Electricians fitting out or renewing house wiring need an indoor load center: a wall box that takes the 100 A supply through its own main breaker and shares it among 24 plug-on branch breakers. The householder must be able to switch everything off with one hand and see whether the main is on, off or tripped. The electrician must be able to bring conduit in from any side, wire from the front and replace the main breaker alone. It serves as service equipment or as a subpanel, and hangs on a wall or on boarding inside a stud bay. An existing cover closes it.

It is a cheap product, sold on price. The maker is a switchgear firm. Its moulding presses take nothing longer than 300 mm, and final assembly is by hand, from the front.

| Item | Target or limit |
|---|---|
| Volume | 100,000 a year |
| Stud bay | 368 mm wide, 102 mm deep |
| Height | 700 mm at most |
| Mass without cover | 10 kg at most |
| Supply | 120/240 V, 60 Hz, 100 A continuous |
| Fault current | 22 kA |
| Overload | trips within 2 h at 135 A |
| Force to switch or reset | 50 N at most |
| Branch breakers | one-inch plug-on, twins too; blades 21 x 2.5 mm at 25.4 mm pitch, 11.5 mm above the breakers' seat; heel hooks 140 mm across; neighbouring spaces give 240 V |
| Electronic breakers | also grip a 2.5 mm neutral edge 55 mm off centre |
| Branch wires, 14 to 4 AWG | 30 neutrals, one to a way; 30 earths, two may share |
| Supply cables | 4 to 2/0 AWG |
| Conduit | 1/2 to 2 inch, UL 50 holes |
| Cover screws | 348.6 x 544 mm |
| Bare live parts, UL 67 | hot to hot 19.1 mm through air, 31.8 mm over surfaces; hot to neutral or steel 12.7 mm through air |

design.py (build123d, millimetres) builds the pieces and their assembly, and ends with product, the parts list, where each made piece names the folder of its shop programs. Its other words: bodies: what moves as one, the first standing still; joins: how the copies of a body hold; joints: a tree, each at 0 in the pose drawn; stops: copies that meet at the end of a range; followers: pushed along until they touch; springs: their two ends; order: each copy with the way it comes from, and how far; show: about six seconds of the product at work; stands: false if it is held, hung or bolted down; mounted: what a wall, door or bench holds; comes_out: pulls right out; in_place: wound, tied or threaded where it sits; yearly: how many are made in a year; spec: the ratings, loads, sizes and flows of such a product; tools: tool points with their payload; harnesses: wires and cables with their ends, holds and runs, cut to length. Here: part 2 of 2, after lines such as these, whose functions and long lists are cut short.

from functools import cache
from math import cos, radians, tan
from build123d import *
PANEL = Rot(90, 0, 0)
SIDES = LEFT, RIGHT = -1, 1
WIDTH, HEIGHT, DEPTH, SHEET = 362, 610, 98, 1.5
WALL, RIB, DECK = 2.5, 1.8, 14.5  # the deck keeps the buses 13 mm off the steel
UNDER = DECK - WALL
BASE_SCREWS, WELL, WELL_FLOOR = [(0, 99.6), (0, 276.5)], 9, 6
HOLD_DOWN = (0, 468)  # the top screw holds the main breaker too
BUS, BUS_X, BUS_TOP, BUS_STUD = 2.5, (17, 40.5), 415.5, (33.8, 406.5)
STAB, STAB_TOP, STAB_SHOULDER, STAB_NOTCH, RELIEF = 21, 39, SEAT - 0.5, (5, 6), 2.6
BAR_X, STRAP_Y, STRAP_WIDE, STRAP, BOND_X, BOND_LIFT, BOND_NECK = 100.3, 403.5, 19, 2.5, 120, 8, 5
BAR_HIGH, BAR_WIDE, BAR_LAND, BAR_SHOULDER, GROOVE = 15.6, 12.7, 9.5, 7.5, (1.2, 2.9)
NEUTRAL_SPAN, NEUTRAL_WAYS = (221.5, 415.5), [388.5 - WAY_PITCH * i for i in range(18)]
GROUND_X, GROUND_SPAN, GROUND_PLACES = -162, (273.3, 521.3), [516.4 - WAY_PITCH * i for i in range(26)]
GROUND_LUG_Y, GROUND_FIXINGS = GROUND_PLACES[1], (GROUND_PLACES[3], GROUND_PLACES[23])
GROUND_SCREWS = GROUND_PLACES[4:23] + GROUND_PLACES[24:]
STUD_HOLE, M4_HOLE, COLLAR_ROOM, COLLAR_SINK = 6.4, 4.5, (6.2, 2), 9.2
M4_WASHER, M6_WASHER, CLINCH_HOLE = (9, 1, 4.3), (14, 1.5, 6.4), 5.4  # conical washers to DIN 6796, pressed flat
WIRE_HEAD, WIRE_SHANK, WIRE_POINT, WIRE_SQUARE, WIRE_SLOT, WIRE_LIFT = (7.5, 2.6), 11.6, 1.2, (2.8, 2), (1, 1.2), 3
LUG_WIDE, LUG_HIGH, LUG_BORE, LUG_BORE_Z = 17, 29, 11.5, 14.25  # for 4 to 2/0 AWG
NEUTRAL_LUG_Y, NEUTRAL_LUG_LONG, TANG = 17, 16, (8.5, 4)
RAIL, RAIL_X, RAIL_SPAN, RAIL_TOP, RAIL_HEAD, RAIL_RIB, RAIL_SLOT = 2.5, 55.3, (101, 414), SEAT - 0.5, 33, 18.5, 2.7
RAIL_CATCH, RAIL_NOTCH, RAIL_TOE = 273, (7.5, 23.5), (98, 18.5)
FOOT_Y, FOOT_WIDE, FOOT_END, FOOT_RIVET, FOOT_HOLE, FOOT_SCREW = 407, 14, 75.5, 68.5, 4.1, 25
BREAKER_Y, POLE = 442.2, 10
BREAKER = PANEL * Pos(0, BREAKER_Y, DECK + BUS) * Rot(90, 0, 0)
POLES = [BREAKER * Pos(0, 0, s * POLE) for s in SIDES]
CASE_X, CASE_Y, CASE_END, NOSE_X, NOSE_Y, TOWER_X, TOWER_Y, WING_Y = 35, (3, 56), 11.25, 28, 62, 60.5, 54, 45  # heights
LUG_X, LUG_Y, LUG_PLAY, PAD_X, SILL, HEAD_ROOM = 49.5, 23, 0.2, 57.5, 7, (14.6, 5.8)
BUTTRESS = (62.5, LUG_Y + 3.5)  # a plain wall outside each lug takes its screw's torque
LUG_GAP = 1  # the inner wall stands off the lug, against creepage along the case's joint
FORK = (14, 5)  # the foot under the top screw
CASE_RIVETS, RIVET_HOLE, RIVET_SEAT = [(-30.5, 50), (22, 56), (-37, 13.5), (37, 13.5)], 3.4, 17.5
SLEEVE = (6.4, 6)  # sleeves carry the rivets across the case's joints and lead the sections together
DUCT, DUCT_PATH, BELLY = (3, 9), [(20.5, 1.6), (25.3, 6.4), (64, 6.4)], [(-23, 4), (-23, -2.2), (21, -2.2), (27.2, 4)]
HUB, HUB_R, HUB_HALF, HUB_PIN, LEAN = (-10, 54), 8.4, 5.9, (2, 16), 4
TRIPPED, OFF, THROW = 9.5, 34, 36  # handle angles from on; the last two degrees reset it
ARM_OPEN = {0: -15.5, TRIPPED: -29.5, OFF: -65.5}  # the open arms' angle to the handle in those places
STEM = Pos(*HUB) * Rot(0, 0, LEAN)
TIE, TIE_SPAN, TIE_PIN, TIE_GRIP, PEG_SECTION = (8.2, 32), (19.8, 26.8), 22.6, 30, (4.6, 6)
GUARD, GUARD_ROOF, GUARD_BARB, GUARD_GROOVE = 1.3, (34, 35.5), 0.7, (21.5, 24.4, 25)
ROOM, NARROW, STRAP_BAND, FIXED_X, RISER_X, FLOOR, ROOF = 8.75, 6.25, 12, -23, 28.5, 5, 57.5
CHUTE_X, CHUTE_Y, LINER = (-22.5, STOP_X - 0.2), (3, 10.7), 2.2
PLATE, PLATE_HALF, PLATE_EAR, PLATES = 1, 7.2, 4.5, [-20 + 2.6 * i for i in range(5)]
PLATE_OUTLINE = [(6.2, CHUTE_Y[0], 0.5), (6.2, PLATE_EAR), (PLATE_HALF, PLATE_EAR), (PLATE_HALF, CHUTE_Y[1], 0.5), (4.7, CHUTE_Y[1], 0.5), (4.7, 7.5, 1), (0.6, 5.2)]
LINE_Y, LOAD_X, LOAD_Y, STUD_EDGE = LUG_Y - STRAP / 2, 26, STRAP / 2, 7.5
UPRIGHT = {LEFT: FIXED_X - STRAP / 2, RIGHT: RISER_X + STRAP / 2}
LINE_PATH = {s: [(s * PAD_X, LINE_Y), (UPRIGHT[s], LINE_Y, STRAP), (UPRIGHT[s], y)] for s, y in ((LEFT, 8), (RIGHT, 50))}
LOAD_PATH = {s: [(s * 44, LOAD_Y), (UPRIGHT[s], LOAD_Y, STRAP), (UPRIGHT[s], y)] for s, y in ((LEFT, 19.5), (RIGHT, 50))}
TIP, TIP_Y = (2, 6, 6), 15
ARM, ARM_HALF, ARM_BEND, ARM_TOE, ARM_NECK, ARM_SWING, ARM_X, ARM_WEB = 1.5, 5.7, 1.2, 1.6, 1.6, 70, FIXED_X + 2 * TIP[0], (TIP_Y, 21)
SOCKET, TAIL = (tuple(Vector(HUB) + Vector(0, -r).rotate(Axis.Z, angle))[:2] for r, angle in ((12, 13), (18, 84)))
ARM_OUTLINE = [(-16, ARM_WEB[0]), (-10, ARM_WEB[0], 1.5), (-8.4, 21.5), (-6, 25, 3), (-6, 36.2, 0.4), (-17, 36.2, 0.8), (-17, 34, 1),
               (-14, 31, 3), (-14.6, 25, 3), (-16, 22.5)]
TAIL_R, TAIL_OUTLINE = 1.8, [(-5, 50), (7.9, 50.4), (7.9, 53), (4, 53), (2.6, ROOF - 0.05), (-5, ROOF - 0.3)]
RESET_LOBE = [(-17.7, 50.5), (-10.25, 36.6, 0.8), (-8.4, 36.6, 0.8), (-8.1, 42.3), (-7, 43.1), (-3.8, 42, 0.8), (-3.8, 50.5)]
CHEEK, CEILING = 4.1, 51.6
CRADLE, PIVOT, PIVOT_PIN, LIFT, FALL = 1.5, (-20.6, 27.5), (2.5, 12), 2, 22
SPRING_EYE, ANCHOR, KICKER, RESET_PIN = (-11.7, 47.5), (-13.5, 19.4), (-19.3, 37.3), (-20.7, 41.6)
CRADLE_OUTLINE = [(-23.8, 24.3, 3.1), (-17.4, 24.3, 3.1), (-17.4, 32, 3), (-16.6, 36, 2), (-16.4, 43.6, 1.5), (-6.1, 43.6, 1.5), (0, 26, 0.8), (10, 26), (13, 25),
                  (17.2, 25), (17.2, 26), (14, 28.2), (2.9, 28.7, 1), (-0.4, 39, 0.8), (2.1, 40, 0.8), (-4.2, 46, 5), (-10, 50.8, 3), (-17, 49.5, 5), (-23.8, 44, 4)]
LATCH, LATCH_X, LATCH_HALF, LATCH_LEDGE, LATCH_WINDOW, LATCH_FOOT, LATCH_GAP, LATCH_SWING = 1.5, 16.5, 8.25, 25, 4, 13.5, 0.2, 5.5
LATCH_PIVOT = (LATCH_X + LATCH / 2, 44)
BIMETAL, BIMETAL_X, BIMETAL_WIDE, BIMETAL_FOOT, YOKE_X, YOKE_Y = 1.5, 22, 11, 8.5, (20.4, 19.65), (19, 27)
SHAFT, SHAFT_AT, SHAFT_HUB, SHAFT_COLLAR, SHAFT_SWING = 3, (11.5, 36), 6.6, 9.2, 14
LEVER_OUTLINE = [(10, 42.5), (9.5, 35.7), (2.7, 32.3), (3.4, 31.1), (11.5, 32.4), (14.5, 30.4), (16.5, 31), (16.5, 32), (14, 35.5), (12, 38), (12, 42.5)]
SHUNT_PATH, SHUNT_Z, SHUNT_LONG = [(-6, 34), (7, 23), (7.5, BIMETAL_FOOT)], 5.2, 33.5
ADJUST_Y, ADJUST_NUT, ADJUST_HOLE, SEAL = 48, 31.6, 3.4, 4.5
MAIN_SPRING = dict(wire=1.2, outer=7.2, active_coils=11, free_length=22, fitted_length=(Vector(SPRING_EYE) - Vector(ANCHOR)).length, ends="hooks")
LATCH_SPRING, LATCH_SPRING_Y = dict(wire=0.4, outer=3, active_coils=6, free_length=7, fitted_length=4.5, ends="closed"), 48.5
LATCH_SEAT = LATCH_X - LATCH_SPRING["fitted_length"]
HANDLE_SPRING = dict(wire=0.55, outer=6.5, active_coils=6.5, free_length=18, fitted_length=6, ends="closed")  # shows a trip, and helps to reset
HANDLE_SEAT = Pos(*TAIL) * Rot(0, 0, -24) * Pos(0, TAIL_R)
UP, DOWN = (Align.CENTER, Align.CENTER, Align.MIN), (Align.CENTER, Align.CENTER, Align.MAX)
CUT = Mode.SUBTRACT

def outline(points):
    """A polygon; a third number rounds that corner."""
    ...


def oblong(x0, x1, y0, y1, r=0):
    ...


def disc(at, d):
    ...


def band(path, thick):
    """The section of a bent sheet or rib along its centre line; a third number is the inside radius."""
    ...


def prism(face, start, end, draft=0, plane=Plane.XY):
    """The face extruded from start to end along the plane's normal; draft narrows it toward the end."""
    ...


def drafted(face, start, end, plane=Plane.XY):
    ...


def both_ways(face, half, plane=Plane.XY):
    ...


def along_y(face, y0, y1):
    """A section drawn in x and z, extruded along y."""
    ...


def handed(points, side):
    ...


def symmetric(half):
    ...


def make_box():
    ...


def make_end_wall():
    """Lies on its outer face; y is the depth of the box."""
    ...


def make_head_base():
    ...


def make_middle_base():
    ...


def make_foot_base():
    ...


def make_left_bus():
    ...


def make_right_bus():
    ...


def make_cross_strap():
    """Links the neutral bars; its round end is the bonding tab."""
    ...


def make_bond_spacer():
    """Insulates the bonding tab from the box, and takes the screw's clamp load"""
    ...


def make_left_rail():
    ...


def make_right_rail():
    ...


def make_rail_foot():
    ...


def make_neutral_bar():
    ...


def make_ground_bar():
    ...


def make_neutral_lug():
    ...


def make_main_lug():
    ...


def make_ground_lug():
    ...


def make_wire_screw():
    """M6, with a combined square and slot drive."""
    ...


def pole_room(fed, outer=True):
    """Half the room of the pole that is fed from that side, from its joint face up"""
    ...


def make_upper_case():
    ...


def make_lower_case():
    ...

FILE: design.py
def make_centre_case():
    near, far, floor = LUG_X - LUG_WIDE / 2 - LUG_PLAY, LUG_X + LUG_WIDE / 2 + LUG_PLAY, LUG_Y - STRAP - 0.1
    (inner, outer), well = (LUG_X + s * HEAD_ROOM[0] / 2 for s in SIDES), floor - HEAD_ROOM[1]
    half = [(BUTTRESS[0], CASE_Y[0]), BUTTRESS, (TOWER_X, TOWER_Y), (far + 0.5, TOWER_Y), (far + 0.5, BUTTRESS[1] + 0.5), (far, BUTTRESS[1]),
            (far, floor), (outer, floor), (outer, well), (inner, well), (inner, floor), (near - 3, floor), (near - 3, LUG_Y + 0.1), (near, LUG_Y + 0.1),
            (near, BUTTRESS[1]), (near - LUG_GAP, BUTTRESS[1] + LUG_GAP), (near - LUG_GAP, TOWER_Y),
            (CASE_X, TOWER_Y), (CASE_X, CASE_Y[1], 0.8), (NOSE_X, CASE_Y[1]), (NOSE_X, NOSE_Y, 0.8)]
    with BuildPart() as case:
        add(both_ways(symmetric(half), POLE) + [drafted(outline(handed(BELLY, s)), 0, s * POLE) for s in SIDES])
        add([Pos(0, 0, -POLE) * pole_room(LEFT, False), Pos(0, 0, POLE) * pole_room(RIGHT, False).mirror(Plane.XY)], mode=CUT)
        add([drafted(disc(at, d), s * POLE, s * z) for at in CASE_RIVETS for s in SIDES
             for d, z in ((RIVET_HOLE, 0), (SLEEVE[0] + 0.2, POLE - SLEEVE[1] - 0.2))], mode=CUT)
    return case.part


def handle_slot():
    """Room for cradle and spring between the cheeks"""
    return drafted(oblong(-22, 12, -CHEEK, CHEEK), -33, -CEILING, Plane.XZ)


def make_handle():
    """Its lobes push the reset pin; its tail stops on the roof and has a pip for the handle spring."""
    with BuildPart() as handle:
        for face in (disc(HUB, 2 * HUB_R), outline(TAIL_OUTLINE), disc(TAIL, 2 * TAIL_R), STEM * oblong(-2.5, 2.5, 0, TIE_SPAN[0])):
            add(both_ways(face, HUB_HALF))
        add(both_ways(outline(RESET_LOBE), ROOM - 0.25) + both_ways(disc((TAIL[0] + 0.2, TAIL[1] + 2), 2.6), 1.4))
        add(both_ways(STEM * oblong(-PEG_SECTION[0] / 2, PEG_SECTION[0] / 2, 0, TIE_SPAN[1] - 1.9), PEG_SECTION[1] / 2))
        add(handle_slot(), mode=CUT)
        add([drafted(disc(at, d + 0.2), s * deep, 0) for s in SIDES for at, d, deep in ((SOCKET, 2 * ARM_TOE, ROOM), (HUB, HUB_PIN[0], HUB_HALF))], mode=CUT)
        with Locations(STEM * Pos(0, TIE_PIN)):
            Hole(1.05)
    return handle.part


def tie_pockets():
    x, y = PEG_SECTION[0] / 2 + 0.15, PEG_SECTION[1] / 2 + 0.2
    return [drafted(oblong(-x, x, at - half, at + half), 0, TIE_SPAN[1] - TIE_SPAN[0] - 1.7) for at, half in ((-POLE, y), (0, 4), (POLE, y))]


def tie_bore(side):
    """Half of the rivet's hole, with the seat of its head"""
    at = (0, TIE_PIN - TIE_SPAN[0])
    return along_y(disc(at, 2.1), 0, side * TIE[1]) + along_y(disc(at, 3.7), side * TIE_GRIP / 2, side * 2 * TIE[1])


def make_handle_tie():
    """Stands on its rim, long along y."""
    high = TIE_SPAN[1] - TIE_SPAN[0]
    with BuildPart() as tie:
        add(drafted(oblong(-TIE[0] / 2, TIE[0] / 2, -TIE[1] / 2, TIE[1] / 2, 0.6), 0, high))
        add(tie_pockets(), mode=CUT)
        with BuildSketch(Plane.XY.offset(high)):
            with GridLocations(0, 2 * POLE - 1, 1, 2):
                Rectangle(4.2, 9)
            for s in SIDES:
                add(symmetric([(2, s * 4), (0.8, s * 2.4)]))
        extrude(amount=-0.4, mode=CUT)
        add([tie_bore(s) for s in SIDES], mode=CUT)
    return tie.part


def channel(web, end, half, thick, r):
    """A U section: the outer face of its web, the end of its legs and half its outer width."""
    x, y = web + (thick if end > web else -thick) / 2, half - thick / 2
    return band([(end, -y), (x, -y, r), (x, y, r), (end, y)], thick)


def make_contact_arm():
    """Its toes turn in the handle; a tongue of its web carries the moving tip through the arc plates."""
    with BuildPart() as arm:
        with BuildSketch(Plane.XY.offset(-ARM_HALF), Plane.XY.offset(ARM_HALF - ARM)):
            add([outline(ARM_OUTLINE), Pos(*SOCKET) * oblong(-ARM_NECK / 2, ARM_NECK / 2, -8, 0), disc(SOCKET, 2 * ARM_TOE)])
            add(disc(ANCHOR, 2), mode=CUT)
        extrude(amount=ARM)
        add(along_y(channel(ARM_X, ARM_OUTLINE[0][0], ARM_HALF, ARM, ARM_BEND), *ARM_WEB))
        with Locations((ARM_X + ARM / 2, TIP_Y)):
            Box(ARM, TIP[1], 2 * (ARM_HALF - ARM - ARM_BEND))
    return arm.part


def make_contact_tip():
    with BuildPart() as tip:
        with BuildSketch(Plane.YZ):
            RectangleRounded(*TIP[1:], 0.5)
        extrude(amount=TIP[0])
    return tip.part


def make_cradle():
    with BuildPart() as cradle:
        with BuildSketch():
            add(outline(CRADLE_OUTLINE))
            add([disc(PIVOT, PIVOT_PIN[0] + 0.1)] + [disc(at, 2) for at in (SPRING_EYE, KICKER, RESET_PIN)], mode=CUT)
        extrude(amount=CRADLE / 2, both=True)
    return cradle.part


def make_armature():
    """Hangs by two ears; the cradle rests in its window, and its foot hooks behind the bimetal."""
    (x, y), toe, side = LATCH_PIVOT, BIMETAL_X + BIMETAL + LATCH_GAP, -BIMETAL_WIDE / 2 - 0.45
    with BuildPart() as armature:
        with BuildSketch():
            add(band([(x, LATCH_SPRING_Y + 2), (x, LATCH_FOOT, LATCH), (toe + 1.6, LATCH_FOOT)], LATCH))
        extrude(amount=LATCH_HALF, both=True)
        add([prism(oblong(x - 1, x + 1, *span), s * (NARROW - 0.25), s * ROOM) for s in SIDES for span in ((y - 4, y - 1), (y + 1, ROOF))], mode=CUT)
        with Locations((x, LATCH_LEDGE + LATCH_WINDOW / 2)):
            Box(LATCH, LATCH_WINDOW, 3, mode=CUT)
        add(along_y(outline([(x - 1, side), (toe, side), (toe, 2), (toe + 3, 2), (toe + 3, ROOM), (x - 1, ROOM)]), 0, LATCH_FOOT + 2 * LATCH), mode=CUT)
    return armature.part


def make_bimetal():
    """Its free end is a wide foot, to which the shunts are welded."""
    top, low, foot = RISER_X - BIMETAL / 2, BIMETAL_X + BIMETAL / 2, BIMETAL_FOOT - BIMETAL / 2
    with BuildPart() as strip:
        with BuildSketch():
            add(band([(top, 50), (top, 44, 2.3), (low, 44 - (top - low), 2.3), (low, 11, 2.3), (low - 5.6, foot, 2.3),
                      (SHUNT_PATH[-1][0], foot)], BIMETAL))
        extrude(amount=BIMETAL_WIDE / 2, both=True)
        with Locations((SHUNT_PATH[-1][0], foot)):
            Box(6, BIMETAL, 2 * SHUNT_Z + 5)
    return strip.part


def make_yoke():
    """Its poles slant so that the armature closes flat on them."""
    with BuildPart() as yoke:
        add(along_y(channel(BIMETAL_X + BIMETAL + LATCH, YOKE_X[1], BIMETAL_WIDE / 2 + 1 + LATCH, LATCH, 1), *YOKE_Y))
        with BuildSketch():
            add(outline([*zip(YOKE_X, YOKE_Y), (LATCH_X, YOKE_Y[0])]))
        extrude(amount=ROOM, both=True, mode=CUT)
    return yoke.part


def make_arc_plate():
    """Its notch draws the arc down into the stack, which splits it."""
    with BuildPart() as plate:
        with BuildSketch(Plane.YZ):
            add(symmetric(PLATE_OUTLINE))
        extrude(amount=PLATE / 2, both=True)
    return plate.part


def make_chute_liner():
    """Holds the arc plates apart in its grooves; it stands on the side that opens to the duct."""
    with BuildPart() as liner:
        add(drafted(channel(CHUTE_X[1], CHUTE_X[0], ROOM - 0.15, LINER, 0.5), *CHUTE_Y))
        groove = oblong(-PLATE / 2 - 0.14, PLATE / 2 + 0.14, -PLATE_HALF - 0.14, PLATE_HALF + 0.14)
        add([drafted(Pos(x, 0) * groove, CHUTE_Y[1], PLATE_EAR) for x in PLATES], mode=CUT)
    return liner.part


def bent_strap(path, pole, plan, hole, d):
    """Copper 2.5 x 12 along the path in its pole, and a flat part to the plan in x and z."""
    (x, y, _), side = path[1], 1 if hole[0] > 0 else -1
    with BuildPart() as strap:
        with BuildSketch(Plane.XZ.offset(-y)):
            add(outline(plan))
            add(disc(hole, d), mode=CUT)
        extrude(amount=STRAP / 2, both=True)
        with BuildSketch(Plane.XY.offset(pole * POLE)):
            add(band([(x + side * 2 * STRAP, y), *path[1:]], STRAP))
        extrude(amount=STRAP_BAND / 2, both=True)
    return strap.part


def line_strap(side):
    near, far, half, root = POLE - STRAP_BAND / 2, POLE + STRAP_BAND / 2, LUG_WIDE / 2, side * UPRIGHT[side] + 1.5 * STRAP
    plan = [(root, near), (38, near), (LUG_X - half, -half, 1), (PAD_X, -half, 1), (PAD_X, half, 1), (50.5, half, 1), (43, far, 1), (root, far)]
    return bent_strap(LINE_PATH[side], side, [(side * x, side * z, *r) for x, z, *r in plan], (side * LUG_X, 0), STUD_HOLE)


def load_strap(side, runner):
    stud = BREAKER_Y - BUS_STUD[1]
    tab = [(BUS_X[1], stud + STUD_EDGE, 6.5), (LOAD_X, stud + STUD_EDGE, 6.5)]
    return bent_strap(LOAD_PATH[side], -side, handed(runner + tab, side), (side * BUS_STUD[0], stud), STUD_HOLE)  # lug M6


def make_left_line_strap():
    return line_strap(LEFT)


def make_right_line_strap():
    return line_strap(RIGHT)


def make_left_load_strap():
    near, far, root = POLE - STRAP_BAND / 2, POLE + STRAP_BAND / 2, 2 * STRAP - FIXED_X
    return load_strap(LEFT, [(LOAD_X, far + 10, 3), (root + 1, far + 4, 2), (root + 1, far), (root, far), (root, near), (BUS_X[1], near, 3)])


def make_right_load_strap():
    """Runs from the upper pole behind the lower one."""
    near, far, root = STRAP_BAND / 2 - POLE, -STRAP_BAND / 2 - POLE, RISER_X + 2 * STRAP
    return load_strap(RIGHT, [(LOAD_X, near + 14, 3), (root + 1, near + 4, 2), (root + 1, near), (root, near), (root, far), (root + 13, far, 3),
                              (root + 13, near + 10, 3), (BUS_X[1], near + 18, 3)])


def guard_slots():
    return [prism(oblong(-6, 6, y - 1.4, y + 1.4, 1.3), GUARD_ROOF[0] - 0.2, NOSE_Y) for y in (-2.6, 2.6)]


def guard_arch():
    half = LUG_BORE / 2 + 0.5
    return along_y(symmetric([(half + 0.3, 0), (half, LUG_BORE_Z + half, half - 0.5)]), -LUG_WIDE, LUG_WIDE)


def make_lug_barrier():
    """Straddles the wire, either way round, and snaps into the lug's grooves. Its probe slots are closed at both ends"""
    inner, foot, barb = LUG_WIDE / 2 + 0.1, SILL + 0.3, LUG_WIDE / 2 - GUARD_BARB
    outer, (under, top), (low, ramp, high) = inner + GUARD, GUARD_ROOF, GUARD_GROOVE
    leg = [(outer, top, 1), (outer, foot + 2.5), (outer + 0.7, foot), (inner + 0.7, foot), (inner, foot + 2.5),
           (inner, low), (barb, ramp - 0.4), (barb, ramp), (inner, high), (inner, under)]
    rest = [(7, under), (7, LUG_HIGH), (7 - GUARD, LUG_HIGH), (7 - GUARD, under)]
    with BuildPart() as guard:
        add(both_ways(symmetric(leg + rest), LUG_WIDE / 2, Plane.YZ))
        add(guard_slots() + [guard_arch()], mode=CUT)
    return guard.part


def make_trip_lever():
    """One leg is struck by the falling cradle, the other pushes the armature; the heel is its rest."""
    mouth = SHAFT / 2 + 0.12
    with BuildPart() as lever:
        add(both_ways(outline(LEVER_OUTLINE), 1.5) + both_ways(disc(SHAFT_AT, SHAFT_HUB), POLE - 0.1))
        add([Pos(*SHAFT_AT) * drafted(oblong(-mouth, mouth, -mouth, mouth), s * POLE, 0) for s in SIDES], mode=CUT)
    return lever.part


def make_trip_shaft():
    with BuildPart() as shaft:
        Box(SHAFT, SHAFT, 4 * POLE - 0.5)
    return shaft.part


def make_calibration_seal():
    """Locks the live calibration screw and covers it."""
    return make_pin(ADJUST_HOLE, SEAL)


def coil(spring):
    with BuildPart() as tube:
        Cylinder(spring["outer"] / 2, spring["fitted_length"], align=UP)
        Hole(spring["outer"] / 2 - spring["wire"])
    return tube.part


def make_operating_spring():
    return coil(MAIN_SPRING)


def make_handle_spring():
    return coil(HANDLE_SPRING)


def make_latch_spring():
    return coil(LATCH_SPRING)


# ---------------------------------------------------------------- bought parts

def make_screw(d, length, head, high, slots):
    with BuildPart() as screw:
        Cylinder(head / 2, high, align=UP)
        fillet(screw.edges().sort_by(Axis.Z)[-1], high / 2)
        Cylinder(d / 2, length, align=DOWN)
        with Locations((0, 0, high)):
            for slot in slots:
                Box(*slot, high / 2, align=DOWN, mode=CUT)
    return screw.part


def make_pan_screw(length):
    return make_screw(4, length, 8, 3.1, [(4.2, 0.9), (0.9, 4.2)])


def make_sunk_screw(length):
    with BuildPart() as screw:
        Cone(2, 4.5, 2.5, align=DOWN)
        Cylinder(2, length, align=DOWN)
        with BuildSketch():
            RegularPolygon(1.25, 6, major_radius=False)
        extrude(amount=-1.7, mode=CUT)
    return screw.part


def make_bonding_screw():
    """Captive in the strap's thread; once home its neck turns free there and it clamps the tab."""
    with BuildPart() as screw:
        add(make_screw(4.5, UNDER, 10, 3.9, [(10, 1.6)]))
        with Locations((0, 0, -BOND_NECK)):
            Cylinder(3, UNDER - BOND_NECK, align=DOWN)
    return screw.part


def make_hex_screw(d, length):
    flats, high = {4: (7, 2.8), 6: (10, 4)}[d]
    with BuildPart() as screw:
        with BuildSketch():
            RegularPolygon(flats / 2, 6, major_radius=False)
        extrude(amount=high)
        Cylinder(d / 2, length, align=DOWN)
    return screw.part


def make_set_screw(d, length):
    with BuildPart() as screw:
        Cylinder(d / 2, length, align=DOWN)
        chamfer(screw.edges().filter_by(GeomType.CIRCLE), 0.06 * d)
        with BuildSketch():
            RegularPolygon(d / 4, 6, major_radius=False)
        extrude(amount=-0.4 * d, mode=CUT)
    return screw.part


def make_nut(d, flats, high):
    with BuildPart() as nut:
        with BuildSketch():
            RegularPolygon(flats / 2, 6, major_radius=False)
        extrude(amount=high)
        Hole(d / 2)
    return nut.part


def make_clinch_nut():
    with BuildPart() as nut:
        Cylinder(3.95, 2, align=UP)
        Cylinder(CLINCH_HOLE / 2, 0.9, align=DOWN)
        Hole(2)
    return nut.part


def make_pin(d, length, bore=0):
    with BuildPart() as pin:
        Cylinder(d / 2, length, align=UP)
        if bore:
            Hole(bore / 2)
    return pin.part


def make_rivet(d, grip):
    with BuildPart() as rivet:
        with BuildSketch(Plane.XZ):
            add(outline([(0, -grip / 2), (d / 2, -grip / 2), (d / 2, 0), (0.875 * d, 0), (0.875 * d, 0.6 * d, 0.58 * d), (0, 0.6 * d)]))
        revolve()
        mirror(about=Plane.XY.offset(-grip / 2))
    return rivet.part


if __name__ == "__main__":
    end_wall, neutral_bar, wire_screw, rail_foot = make_end_wall(), make_neutral_bar(), make_wire_screw(), make_rail_foot()
    cone_washer, lug_screw, tip, arc_plate = make_pin(*M6_WASHER), make_set_screw(10, 16), make_contact_tip(), make_arc_plate()
    bar_top, ground_top = UNDER + BAR_HIGH, SHEET + BAR_HIGH
    feet = [PANEL * Pos(0, FOOT_Y) * Rot(0, 0, 90 - 90 * s) for s in SIDES]
    lugs = [BREAKER * Pos(s * LUG_X, LUG_Y) * Rot(-90, 0, 0) for s in SIDES]
    ways = [(s * BAR_X, y, bar_top) for s in SIDES for y in NEUTRAL_WAYS] + [(GROUND_X, y, ground_top) for y in GROUND_SCREWS]
    nuts = [(s * BUS_STUD[0], BUS_STUD[1], DECK + BUS + STRAP) for s in SIDES] + [(-BAR_X, STRAP_Y, bar_top), (BAR_X, STRAP_Y, bar_top + TANG[1])]
    along_x, upright = Rot(0, 90, 0), Rot(-90, 0, 0)
    lug_seats = [lug * Pos(0, 0, -STRAP) * Rot(180, 0, 0) for lug in lugs]
    bar_lugs = [PANEL * Pos(BAR_X, STRAP_Y + NEUTRAL_LUG_Y, bar_top), PANEL * Pos(GROUND_X, GROUND_LUG_Y, ground_top)]
    rail_seats = [foot * Pos(RAIL_X + 1.5 * RAIL, 0, FOOT_SCREW) * along_x for foot in feet]
    ground_seats = [PANEL * Pos(GROUND_X, y, ground_top) for y in GROUND_FIXINGS]

    def in_poles(piece, place=Pos()):
        return [pole * place * piece for pole in POLES]

    assembly = Compound(children=[
        PANEL * make_box(),  # Box-1
        PANEL * Pos(0, HEIGHT) * Rot(90, 0, 0) * end_wall,  # End wall-1
        PANEL * Rot(0, 0, 180) * Rot(90, 0, 0) * end_wall,  # End wall-2
        PANEL * make_head_base(),  # Head base-1
        PANEL * make_middle_base(),  # Middle base-1
        PANEL * make_foot_base(),  # Foot base-1
        *[PANEL * Pos(*at, WELL_FLOOR) * make_pan_screw(6) for at in BASE_SCREWS],  # Base screw
        PANEL * make_left_bus(),  # Left bus-1
        PANEL * make_right_bus(),  # Right bus-1
        *[PANEL * Pos(s * BUS_STUD[0], BUS_STUD[1], DECK) * make_pin(6, 15) for s in SIDES],  # Bus stud
        PANEL * Pos(0, STRAP_Y, UNDER - STRAP) * make_cross_strap(),  # Cross strap-1
        *[PANEL * Pos(s * BAR_X, STRAP_Y, UNDER - STRAP) * make_pin(6, 30) for s in SIDES],  # Neutral stud
        PANEL * Pos(-RAIL_X, 0) * make_left_rail(),  # Left rail-1
        PANEL * Pos(RAIL_X, 0) * make_right_rail(),  # Right rail-1
        *[foot * rail_foot for foot in feet],  # Rail foot
        *[foot * Pos(FOOT_RIVET, 0, UNDER + RAIL) * make_rivet(4, RAIL + STRAP) for foot in feet],  # Foot rivet
        *[seat * make_pin(*M4_WASHER) for seat in rail_seats + ground_seats],  # Lock washer
        *[seat * Pos(0, 0, M4_WASHER[1]) * make_hex_screw(4, 10) for seat in rail_seats],  # Rail screw
        *[foot * Pos(RAIL_X - RAIL / 2, 0, FOOT_SCREW) * Rot(0, -90, 0) * make_clinch_nut() for foot in feet],  # Rail nut
        *[PANEL * Pos(s * BAR_X, 0, UNDER) * neutral_bar for s in SIDES],  # Neutral bar
        PANEL * Pos(BAR_X, STRAP_Y, bar_top) * make_neutral_lug(),  # Neutral lug-1
        *[seat * cone_washer for seat in lug_seats + [PANEL * Pos(*at) for at in nuts]],  # Cone washer
        *[PANEL * Pos(*at) * Pos(0, 0, M6_WASHER[1]) * make_nut(6, 10, 5.2) for at in nuts],  # Stud nut
        PANEL * Pos(BOND_X, STRAP_Y, UNDER + BOND_LIFT) * make_bonding_screw(),  # Bonding screw-1
        PANEL * Pos(BOND_X, STRAP_Y, SHEET) * make_bond_spacer(),  # Bond spacer-1
        PANEL * Pos(GROUND_X, 0, SHEET) * make_ground_bar(),  # Ground bar-1
        *[seat * Pos(0, 0, M4_WASHER[1]) * make_hex_screw(4, 18) for seat in ground_seats],  # Ground bar screw
        bar_lugs[1] * make_ground_lug(),  # Ground lug-1
        PANEL * Pos(GROUND_X, GROUND_LUG_Y, SHEET + 0.1) * Rot(180, 0, 0) * make_sunk_screw(20),  # Ground lug fixing-1
        *[PANEL * Pos(x, y, z + WIRE_LIFT) * Rot(0, 0, 90) * wire_screw for x, y, z in ways],  # Wire screw
        POLES[0] * make_upper_case(),  # Upper case-1
        BREAKER * make_centre_case(),  # Centre case-1
        POLES[1] * make_lower_case(),  # Lower case-1
        *[BREAKER * Pos(*at, RIVET_SEAT) * make_rivet(3, 2 * RIVET_SEAT) for at in CASE_RIVETS],  # Case rivet
        PANEL * Pos(*HOLD_DOWN, DECK + BUS + CASE_Y[0] + FORK[1]) * make_pan_screw(25),  # Hold-down screw-1
        *in_poles(make_handle()),  # Handle
        BREAKER * STEM * Pos(0, TIE_SPAN[0]) * Rot(-90, 0, 0) * make_handle_tie(),  # Handle tie-1
        BREAKER * STEM * Pos(0, TIE_PIN, TIE_GRIP / 2) * make_rivet(2, TIE_GRIP),  # Tie rivet-1
        *in_poles(make_contact_arm()),  # Contact arm
        *in_poles(tip, Pos(FIXED_X, TIP_Y)) + in_poles(tip, Pos(FIXED_X + TIP[0], TIP_Y)),  # Contact tip
        *in_poles(make_cradle()),  # Cradle
        *in_poles(make_pin(*PIVOT_PIN), Pos(*PIVOT, -PIVOT_PIN[1] / 2)),  # Cradle pivot
        *in_poles(make_pin(*HUB_PIN), Pos(*HUB, -HUB_PIN[1] / 2)),  # Handle pivot
        *in_poles(make_handle_spring(), HANDLE_SEAT * upright),  # Handle spring
        *in_poles(make_pin(2, 12, 1.2), Pos(*ANCHOR, -6)) + in_poles(make_pin(2, 12, 1.2), Pos(*KICKER, -6)),  # Cross pin
        *in_poles(make_pin(2, 16, 1.2), Pos(*RESET_PIN, -8)),  # Reset pin
        *in_poles(make_operating_spring(), Plane(ANCHOR, z_dir=Vector(SPRING_EYE) - Vector(ANCHOR)).location),  # Operating spring
        *in_poles(make_armature()),  # Armature
        *in_poles(make_latch_spring(), Pos(LATCH_SEAT, LATCH_SPRING_Y) * along_x),  # Latch spring
        *in_poles(make_bimetal()),  # Bimetal
        *in_poles(make_yoke()),  # Yoke
        *in_poles(make_chute_liner(), upright),  # Chute liner
        *[pole * Pos(x, 0) * upright * arc_plate for pole in POLES for x in PLATES],  # Arc plate
        *in_poles(make_trip_lever()),  # Trip lever
        BREAKER * Pos(*SHAFT_AT) * make_trip_shaft(),  # Trip shaft-1
        *in_poles(make_nut(3, 5.5, 2.4), Pos(ADJUST_NUT, ADJUST_Y) * along_x),  # Calibration nut
        *in_poles(make_set_screw(3, 4), Pos(RISER_X + STRAP + 4, ADJUST_Y) * along_x),  # Calibration screw
        *in_poles(make_calibration_seal(), Pos(CASE_X, ADJUST_Y) * along_x),  # Calibration seal
        BREAKER * make_left_line_strap(),  # Left line strap-1
        BREAKER * make_right_line_strap(),  # Right line strap-1
        BREAKER * make_left_load_strap(),  # Left load strap-1
        BREAKER * make_right_load_strap(),  # Right load strap-1
        *[lug * make_main_lug() for lug in lugs],  # Main lug
        *[seat * Pos(0, 0, M6_WASHER[1]) * make_hex_screw(6, 12) for seat in lug_seats],  # Lug fixing
        *[lug * Pos(0, 0, LUG_HIGH) * lug_screw for lug in lugs + bar_lugs],  # Lug screw
        *[lug * make_lug_barrier() for lug in lugs],  # Lug barrier
    ])


def point(place, *at):
    return [round(v, 3) for v in (place * Pos(*at)).position]


def copies(name, *numbers):
    return [f"{name}-{n}" for n in numbers]


def made(material, finish, *names):
    return {name: {"folder": name.lower().replace(" ", "_"), "material": material, "finish": finish} for name in names}


def put(names, way, travel):
    return {"put": [names] if isinstance(names, str) else names, "from": way, "travel": travel}


def hook_in(name, toe, axis, tilt, slide):
    """Slid in at a tilt until its toe is under a ledge, then swung down into its catches."""
    return {"put": [name], "turn": {"at": point(PANEL, *toe, DECK), "axis": axis, "angle": tilt}, "path": [slide, [0, -DEPTH, 0]]}


def group(name, first, *steps):
    return {"group": name, "steps": [{"put": [first]}, *steps]}


def hinge(name, on, place, at, swing, **more):
    return {"name": name, "type": "hinge", "on": on, "moves": name, "at": point(place, *at), "axis": ABOVE, "range": swing, **more}


FRONT, BEHIND, ABOVE, BELOW, WEST, EAST = [0, -1, 0], [0, 1, 0], [0, 0, 1], [0, 0, -1], [-1, 0, 0], [1, 0, 0]
BOTH = list(enumerate(POLES, 1))
FIXED_STRAP, THERMAL_STRAP = {1: "Left line strap-1", 2: "Left load strap-1"}, {1: "Right load strap-1", 2: "Right line strap-1"}


def pole_groups(n):
    """The mechanism is nested in a fixture, without its springs."""
    lug = [put(f"Main lug-{n}", FRONT, 40), put(f"Cone washer-{n}", BEHIND, 15), put(f"Lug fixing-{n}", BEHIND, 20), put(f"Lug screw-{n}", FRONT, 20)]
    plates = copies("Arc plate", *range(len(PLATES) * (n - 1) + 1, len(PLATES) * n + 1))
    return [group(f"contact {n}", FIXED_STRAP[n], put(f"Contact tip-{n}", EAST, 10), *lug * (n == 1)),
            group(f"chute {n}", f"Chute liner-{n}", put(plates, FRONT, 12)),
            group(f"arm {n}", f"Contact arm-{n}", put(f"Contact tip-{n + 2}", WEST, 10), put(f"Cross pin-{n}", BELOW, 15)),
            group(f"cradle {n}", f"Cradle-{n}", put([f"Cross pin-{n + 2}", f"Reset pin-{n}"], BELOW, 20)),
            group(f"mechanism {n}", f"Bimetal-{n}", put(f"Yoke-{n}", EAST, 15), put(THERMAL_STRAP[n], EAST, 20), *lug * (n == 2),
                  put(f"@arm {n}", ABOVE, 20), put(f"Handle-{n}", ABOVE, 25), put(f"Armature-{n}", ABOVE, 30), put(f"@cradle {n}", WEST, 50))]


def shunt(n, pole, side):
    arm, *way, strip = [point(pole, *at, side * SHUNT_Z) for at in SHUNT_PATH]
    return {"name": f"Shunt {n}{'ab'[side > 0]}", "after": f"@arm {n}",
            "ends": {"arm": {"on": f"Contact arm-{n}", "by": "weld", "at": arm, "out": [1, 0.8, 0]},
                     "strip": {"on": f"Bimetal-{n}", "by": "weld", "at": strip, "out": [0.4, -1, 0]}},
            "runs": [["arm", SHUNT_LONG, *way, "strip"]], "wires": [[f"L{n}", "arm.1", "strip.1", "10 mm2 silicone flex brown", 50]]}


def open_at(angle):
    return {"handle": angle, **{f"arm {n}": ARM_OPEN[angle] for n, _ in BOTH}}


def load_pole(n):
    """The springs go in last, when every pivot stands in the case."""
    return [*[put(name, BELOW, 70) for name in (f"@chute {n}", f"@contact {n}", f"@mechanism {n}", f"Cradle pivot-{n}", f"Handle pivot-{n}")],
            {"put": [f"Operating spring-{n}"], "path": [[15, 0, 0], [0, 0, -70]]},
            *[put(f"{piece}-{n}", BELOW, 70) for piece in ("Trip lever", "Latch spring", "Handle spring", "Calibration nut")]]


product = {
    "name": "Indoor load center, 100 A main breaker, 24 spaces",
    "yearly": 100000,
    "pieces": {
        **made("steel DC01", "#99a3a4 paint", "Box", "End wall"),
        **made("PC V0", "#1c1c1e plastic", "Head base", "Middle base", "Foot base", "Lug barrier"),
        **made("aluminium 1350", "tin", "Left bus", "Right bus"),
        **made("aluminium 6101-T6", "tin", "Neutral bar", "Ground bar", "Neutral lug", "Ground lug", "Main lug", "Left rail", "Right rail"),
        **made("copper ETP", "tin", "Cross strap", "Rail foot", "Left line strap", "Right line strap"),
        **made("copper ETP", "silver", "Contact arm"),
        **made("copper ETP", "#1c1c1e epoxy", "Left load strap", "Right load strap"),
        **made("cold-heading steel C10C", "zinc steel", "Wire screw"),
        **made("BMC", "#262628 plastic", "Upper case", "Centre case", "Lower case", "Handle", "Chute liner"),
        **made("PBT-GF30 V0", "#262628 plastic", "Handle tie", "Trip lever"),
        **made("steel DC01", "nickel", "Cradle", "Armature"),  # electroless, with PTFE, so that the latch needs no grease
        **made("steel DC01", "nickel", "Yoke", "Arc plate"),
        **made("bimetal strip steel", "nickel", "Bimetal"),  # the copper-cored grade of 0.06 ohm mm2/m
        **made("silver contact AgSnO2", "silver", "Contact tip"),
        **made("pultruded GRP", "beige plastic", "Trip shaft", "Bond spacer"),
        **made("cast epoxy", "#1c1c1e plastic", "Calibration seal"),
        **made("spring steel", "steel", "Operating spring", "Latch spring", "Handle spring"),
        **{name: {"bought": size, "finish": "zinc steel"} for name, size in {
            "Base screw": "ISO7045 M4x6", "Lug fixing": "ISO4017 M6x12", "Stud nut": "ISO4032 M6",
            "Bus stud": "STUD M6x15", "Neutral stud": "STUD M6x30",  # clinch studs, drawn without their flush ribbed heads
            "Case rivet": "RIVET 3x35", "Tie rivet": "RIVET 2x30",  # semi-tubular and rolled over
            "Hold-down screw": "ISO7045 M4x25", "Rail screw": "ISO4017 M4x10", "Rail nut": "CLINCH M4",
            "Ground bar screw": "ISO4017 M4x18", "Lug screw": "ISO4026 M10x16", "Ground lug fixing": "ISO10642 M4x20",
            "Cradle pivot": "ISO2338 2.5x12", "Handle pivot": "ISO2338 2x16", "Calibration nut": "ISO4032 M3", "Calibration screw": "ISO4026 M3x4"}.items()},
        **{name: {"bought": f"slotted spring pin ISO 8752 2 x {long}", "material": "spring steel", "finish": "blackened steel"}
           for name, long in (("Cross pin", 12), ("Reset pin", 16))},

        **{name: {"bought": f"conical spring washer DIN 6796, {bore} x {d} x {thick}", "material": "spring steel", "finish": "zinc steel"}
           for name, (d, thick, bore) in (("Lock washer", M4_WASHER), ("Cone washer", M6_WASHER))},
        "Foot rivet": {"bought": "RIVET 4x5", "finish": "blackened steel"},
        "Bonding screw": {"bought": "captive slotted cheese head screw M6 x 12, thread 7 long, zinc plated", "material": "steel", "finish": "zinc steel",
                          "threads": [{"male": True, "d": 6, "pitch": 1, "from": [0, 0, -BOND_NECK], "to": [0, 0, -UNDER]}]},
    },
    "bodies": {
        "frame": ["Box-1"],
        "handle": ["Handle-1", "Handle-2", "Handle tie-1", "Tie rivet-1"],
        "trip": ["Trip shaft-1", "Trip lever-1", "Trip lever-2"],
        "bond": ["Bonding screw-1"],
        **{f"arm {n}": [f"Contact arm-{n}", f"Contact tip-{n + 2}", f"Cross pin-{n}"] for n, _ in BOTH},
        **{f"cradle {n}": [f"Cradle-{n}", f"Cross pin-{n + 2}", f"Reset pin-{n}"] for n, _ in BOTH},
        **{f"latch {n}": [f"Armature-{n}"] for n, _ in BOTH},
    },
    "joins": [
        *[[a.format(n), b.format(n), how] for n, _ in BOTH for a, b, how in (
            ("End wall-{}", "Box-1", "weld"), ("Yoke-{}", "Bimetal-{}", "weld"),  # spot welds, one only on the yoke so that the strip can bend
            ("Neutral stud-{}", "Cross strap-1", "press"),  # clinched
            ("Contact tip-{}", FIXED_STRAP[n], "solder"), ("Bimetal-{}", THERMAL_STRAP[n], "solder"),  # silver brazed by resistance heating
            (f"Contact tip-{n + 2}", "Contact arm-{}", "solder"),
            ("Cross pin-{}", "Contact arm-{}", "press"), (f"Cross pin-{n + 2}", "Cradle-{}", "press"), ("Reset pin-{}", "Cradle-{}", "press"),
            ("Calibration seal-{}", "Centre case-1", "glue"),  # it bonds to the screw and the outer section too
            ("Neutral bar-{}", "Middle base-1", "snap"), ("Lug barrier-{}", "Main lug-{}", "snap"))],
        *[[f"{side} {piece}-1", "Middle base-1", "snap"] for side in ("Left", "Right") for piece in ("bus", "rail")],
        *[[f"{side} bus-1", f"{module} base-1", "snap"] for side in ("Left", "Right") for module in ("Head", "Foot")],
        *[[f"{fastener}-{n}", f"{side} {piece}-1", "press"] for n, side in enumerate(("Left", "Right"), 1)  # clinched
          for fastener, piece in (("Bus stud", "bus"), ("Rail nut", "rail"))],
    ],
    "joints": [
        # nothing has to move first: past off, the handles' own lobes lift the cradles
        hinge("handle", "frame", BREAKER, HUB, [0, THROW], after={f"cradle {n}": -LIFT for n, _ in BOTH}),
        hinge("trip", "frame", BREAKER, SHAFT_AT, [-SHAFT_SWING, 0]),
        *[hinge(f"arm {n}", "handle", pole, SOCKET, [-ARM_SWING, 1]) for n, pole in BOTH],
        *[hinge(f"latch {n}", "frame", pole, LATCH_PIVOT, [-LATCH_SWING, 0]) for n, pole in BOTH],
        # the first cradle is freed by its own bimetal or yoke and turns the trip shaft, which frees the other
        *[hinge(f"cradle {n}", "frame", pole, PIVOT, [-LIFT, FALL], after={"trip": -SHAFT_SWING, f"arm {n}": ARM_OPEN[0]}) for n, pole in BOTH],
        {"name": "bond", "type": "screw", "on": "frame", "moves": "bond", "at": point(PANEL, BOND_X, STRAP_Y, UNDER), "axis": BEHIND,
         "pitch": 1, "range": [-360 * 4.5, 360 * BOND_LIFT], "comes_out": True},
    ],
    "stops": [{"joint": "handle", "at": at, "between": ["Handle-1", "Centre case-1"]} for at in (0, THROW)]
    + [{"joint": f"cradle {n}", "at": FALL, "between": [f"Cradle-{n}", "Centre case-1"]} for n, _ in BOTH]
    + [{"joint": "bond", "at": 360 * BOND_LIFT, "between": ["Bonding screw-1", "Cross strap-1"]}],
    # the spring presses an arm shut only on this side of centre; past it, it throws the arm to its stop, 7 mm open
    "followers": [{"joint": f"arm {n}", "between": [f"Contact tip-{n + 2}", f"Contact tip-{n}"], "toward": 1} for n, _ in BOTH]
    + [{"joint": f"latch {n}", "between": [f"Armature-{n}", f"Trip lever-{n}"], "toward": 1} for n, _ in BOTH],
    "springs": [{"copy": f"Operating spring-{n}", "from": [f"arm {n}", point(pole, *ANCHOR)], "to": [f"cradle {n}", point(pole, *SPRING_EYE)]} for n, pole in BOTH]
    + [{"copy": f"Latch spring-{n}", "from": ["frame", point(pole, LATCH_SEAT, LATCH_SPRING_Y)], "to": [f"latch {n}", point(pole, LATCH_X, LATCH_SPRING_Y)]}
       for n, pole in BOTH]
    + [{"copy": f"Handle spring-{n}", "from": ["handle", point(pole * HANDLE_SEAT, 0, 0)],
        "to": ["frame", point(pole * HANDLE_SEAT, 0, HANDLE_SPRING["fitted_length"])]} for n, pole in BOTH],
    "harnesses": [shunt(n, pole, s) for n, pole in BOTH for s in SIDES],
    "order": [
        {"put": ["Box-1"]}, put("End wall-1", ABOVE, 30), put("End wall-2", BELOW, 30),
        *pole_groups(1), *pole_groups(2),
        group("breaker", "Upper case-1", *load_pole(1), put("Centre case-1", BELOW, 70), put("Trip shaft-1", BELOW, 70), *load_pole(2),
              put("Lower case-1", BELOW, 50), put(copies("Case rivet", 1, 2, 3, 4), BELOW, 60), put("Handle tie-1", list(Vector(FRONT).rotate(Axis.Z, -LEAN)), 15), put("Tie rivet-1", BELOW, 40),
              put(copies("Calibration screw", 1, 2), EAST, 35), {"put": copies("Calibration seal", 1, 2), "in_place": "poured"},
              put(copies("Lug barrier", 1, 2), FRONT, 40)),
        group("strap", "Cross strap-1", put(copies("Neutral stud", 1, 2), BEHIND, 35), put(copies("Rail foot", 1, 2), FRONT, 10),
              put(copies("Foot rivet", 1, 2), FRONT, 25)),
        group("head", "Head base-1", put("@strap", BEHIND, 45)),
        group("left bus", "Left bus-1", put("Bus stud-1", BEHIND, 15)), group("right bus", "Right bus-1", put("Bus stud-2", BEHIND, 15)),
        group("left rail", "Left rail-1", put("Rail nut-1", EAST, 10)), group("right rail", "Right rail-1", put("Rail nut-2", WEST, 10)),
        group("ground", "Ground bar-1", put("Ground lug-1", FRONT, 10), put("Ground lug fixing-1", BEHIND, 25), put("Lug screw-4", FRONT, 20)),
        *[put(names, FRONT, DEPTH) for names in ("Bond spacer-1", "Foot base-1", "Middle base-1", "@head")],
        *[hook_in(f"@{side} bus", (-s * STAB / 2, 0), [0, 0, -s], 8, [3 * s, 0, 0]) for side, s in zip(("left", "right"), SIDES)],
        *[hook_in(f"@{side} rail", (0, RAIL_TOE[0]), EAST, 6, [0, 0, 3]) for side in ("left", "right")],
        put(copies("Base screw", 1, 2), FRONT, DEPTH),
        *[{"put": [f"{piece}-{n}"], "path": [[12 * s, 0, 0], [0, -DEPTH, 0]]} for n, s in enumerate(SIDES, 1) for piece in ("Lock washer", "Rail screw")],
        *[put(names, FRONT, DEPTH) for names in (
            copies("Neutral bar", 1, 2), "Neutral lug-1", "Lug screw-3", "@breaker", copies("Cone washer", 3, 4, 5, 6), copies("Stud nut", 1, 2, 3, 4),
            "Hold-down screw-1")],
        {"put": ["@ground"], "path": [[0, -20, 0], [15, 0, 0], [0, -DEPTH, 0]]},
        *[put(names, FRONT, DEPTH) for names in (
            copies("Lock washer", 3, 4), copies("Ground bar screw", 1, 2),
            copies("Wire screw", *range(1, 2 * len(NEUTRAL_WAYS) + len(GROUND_SCREWS) + 1)), "Bonding screw-1")],
    ],
    "show": [{"move": open_at(OFF), "seconds": 1}, {"move": {"bond": 360 * BOND_LIFT, **open_at(OFF)}, "seconds": 2.5},
             {"move": {"handle": 0, "arm 1": 0, "arm 2": 0}, "seconds": 1}, {"move": {"trip": -SHAFT_SWING}, "seconds": 0.8},
             {"move": {"cradle 1": FALL, "cradle 2": FALL, **open_at(0)}, "seconds": 0.5}, {"move": open_at(TRIPPED), "seconds": 0.4}],
    "stands": False,
    "mounted": ["Box-1"],
    "spec": {"volts": 240, "amps": 100, "hz": 60, "watts_lost": 20, "cooling": "AN", "size": [WIDTH, DEPTH, HEIGHT],
             "ka": 22,
             "mates": [["Left load strap-1", "lug M6"], ["Right load strap-1", "lug M6"], ["Neutral lug-1", "lug M6"],
                       *[[f"{stud}-{n}", "stud M6", point(PANEL, s * x, y, z), FRONT] for n, s in enumerate(SIDES, 1)
                         for stud, x, y, z in (("Bus stud", *BUS_STUD, DECK + BUS), ("Neutral stud", BAR_X, STRAP_Y, UNDER + BAR_HIGH))]],
             "swap": {"pull": FRONT, "grip": "Centre case-1", "release": "two nuts and a screw", "live": False, "tools": True}},
}
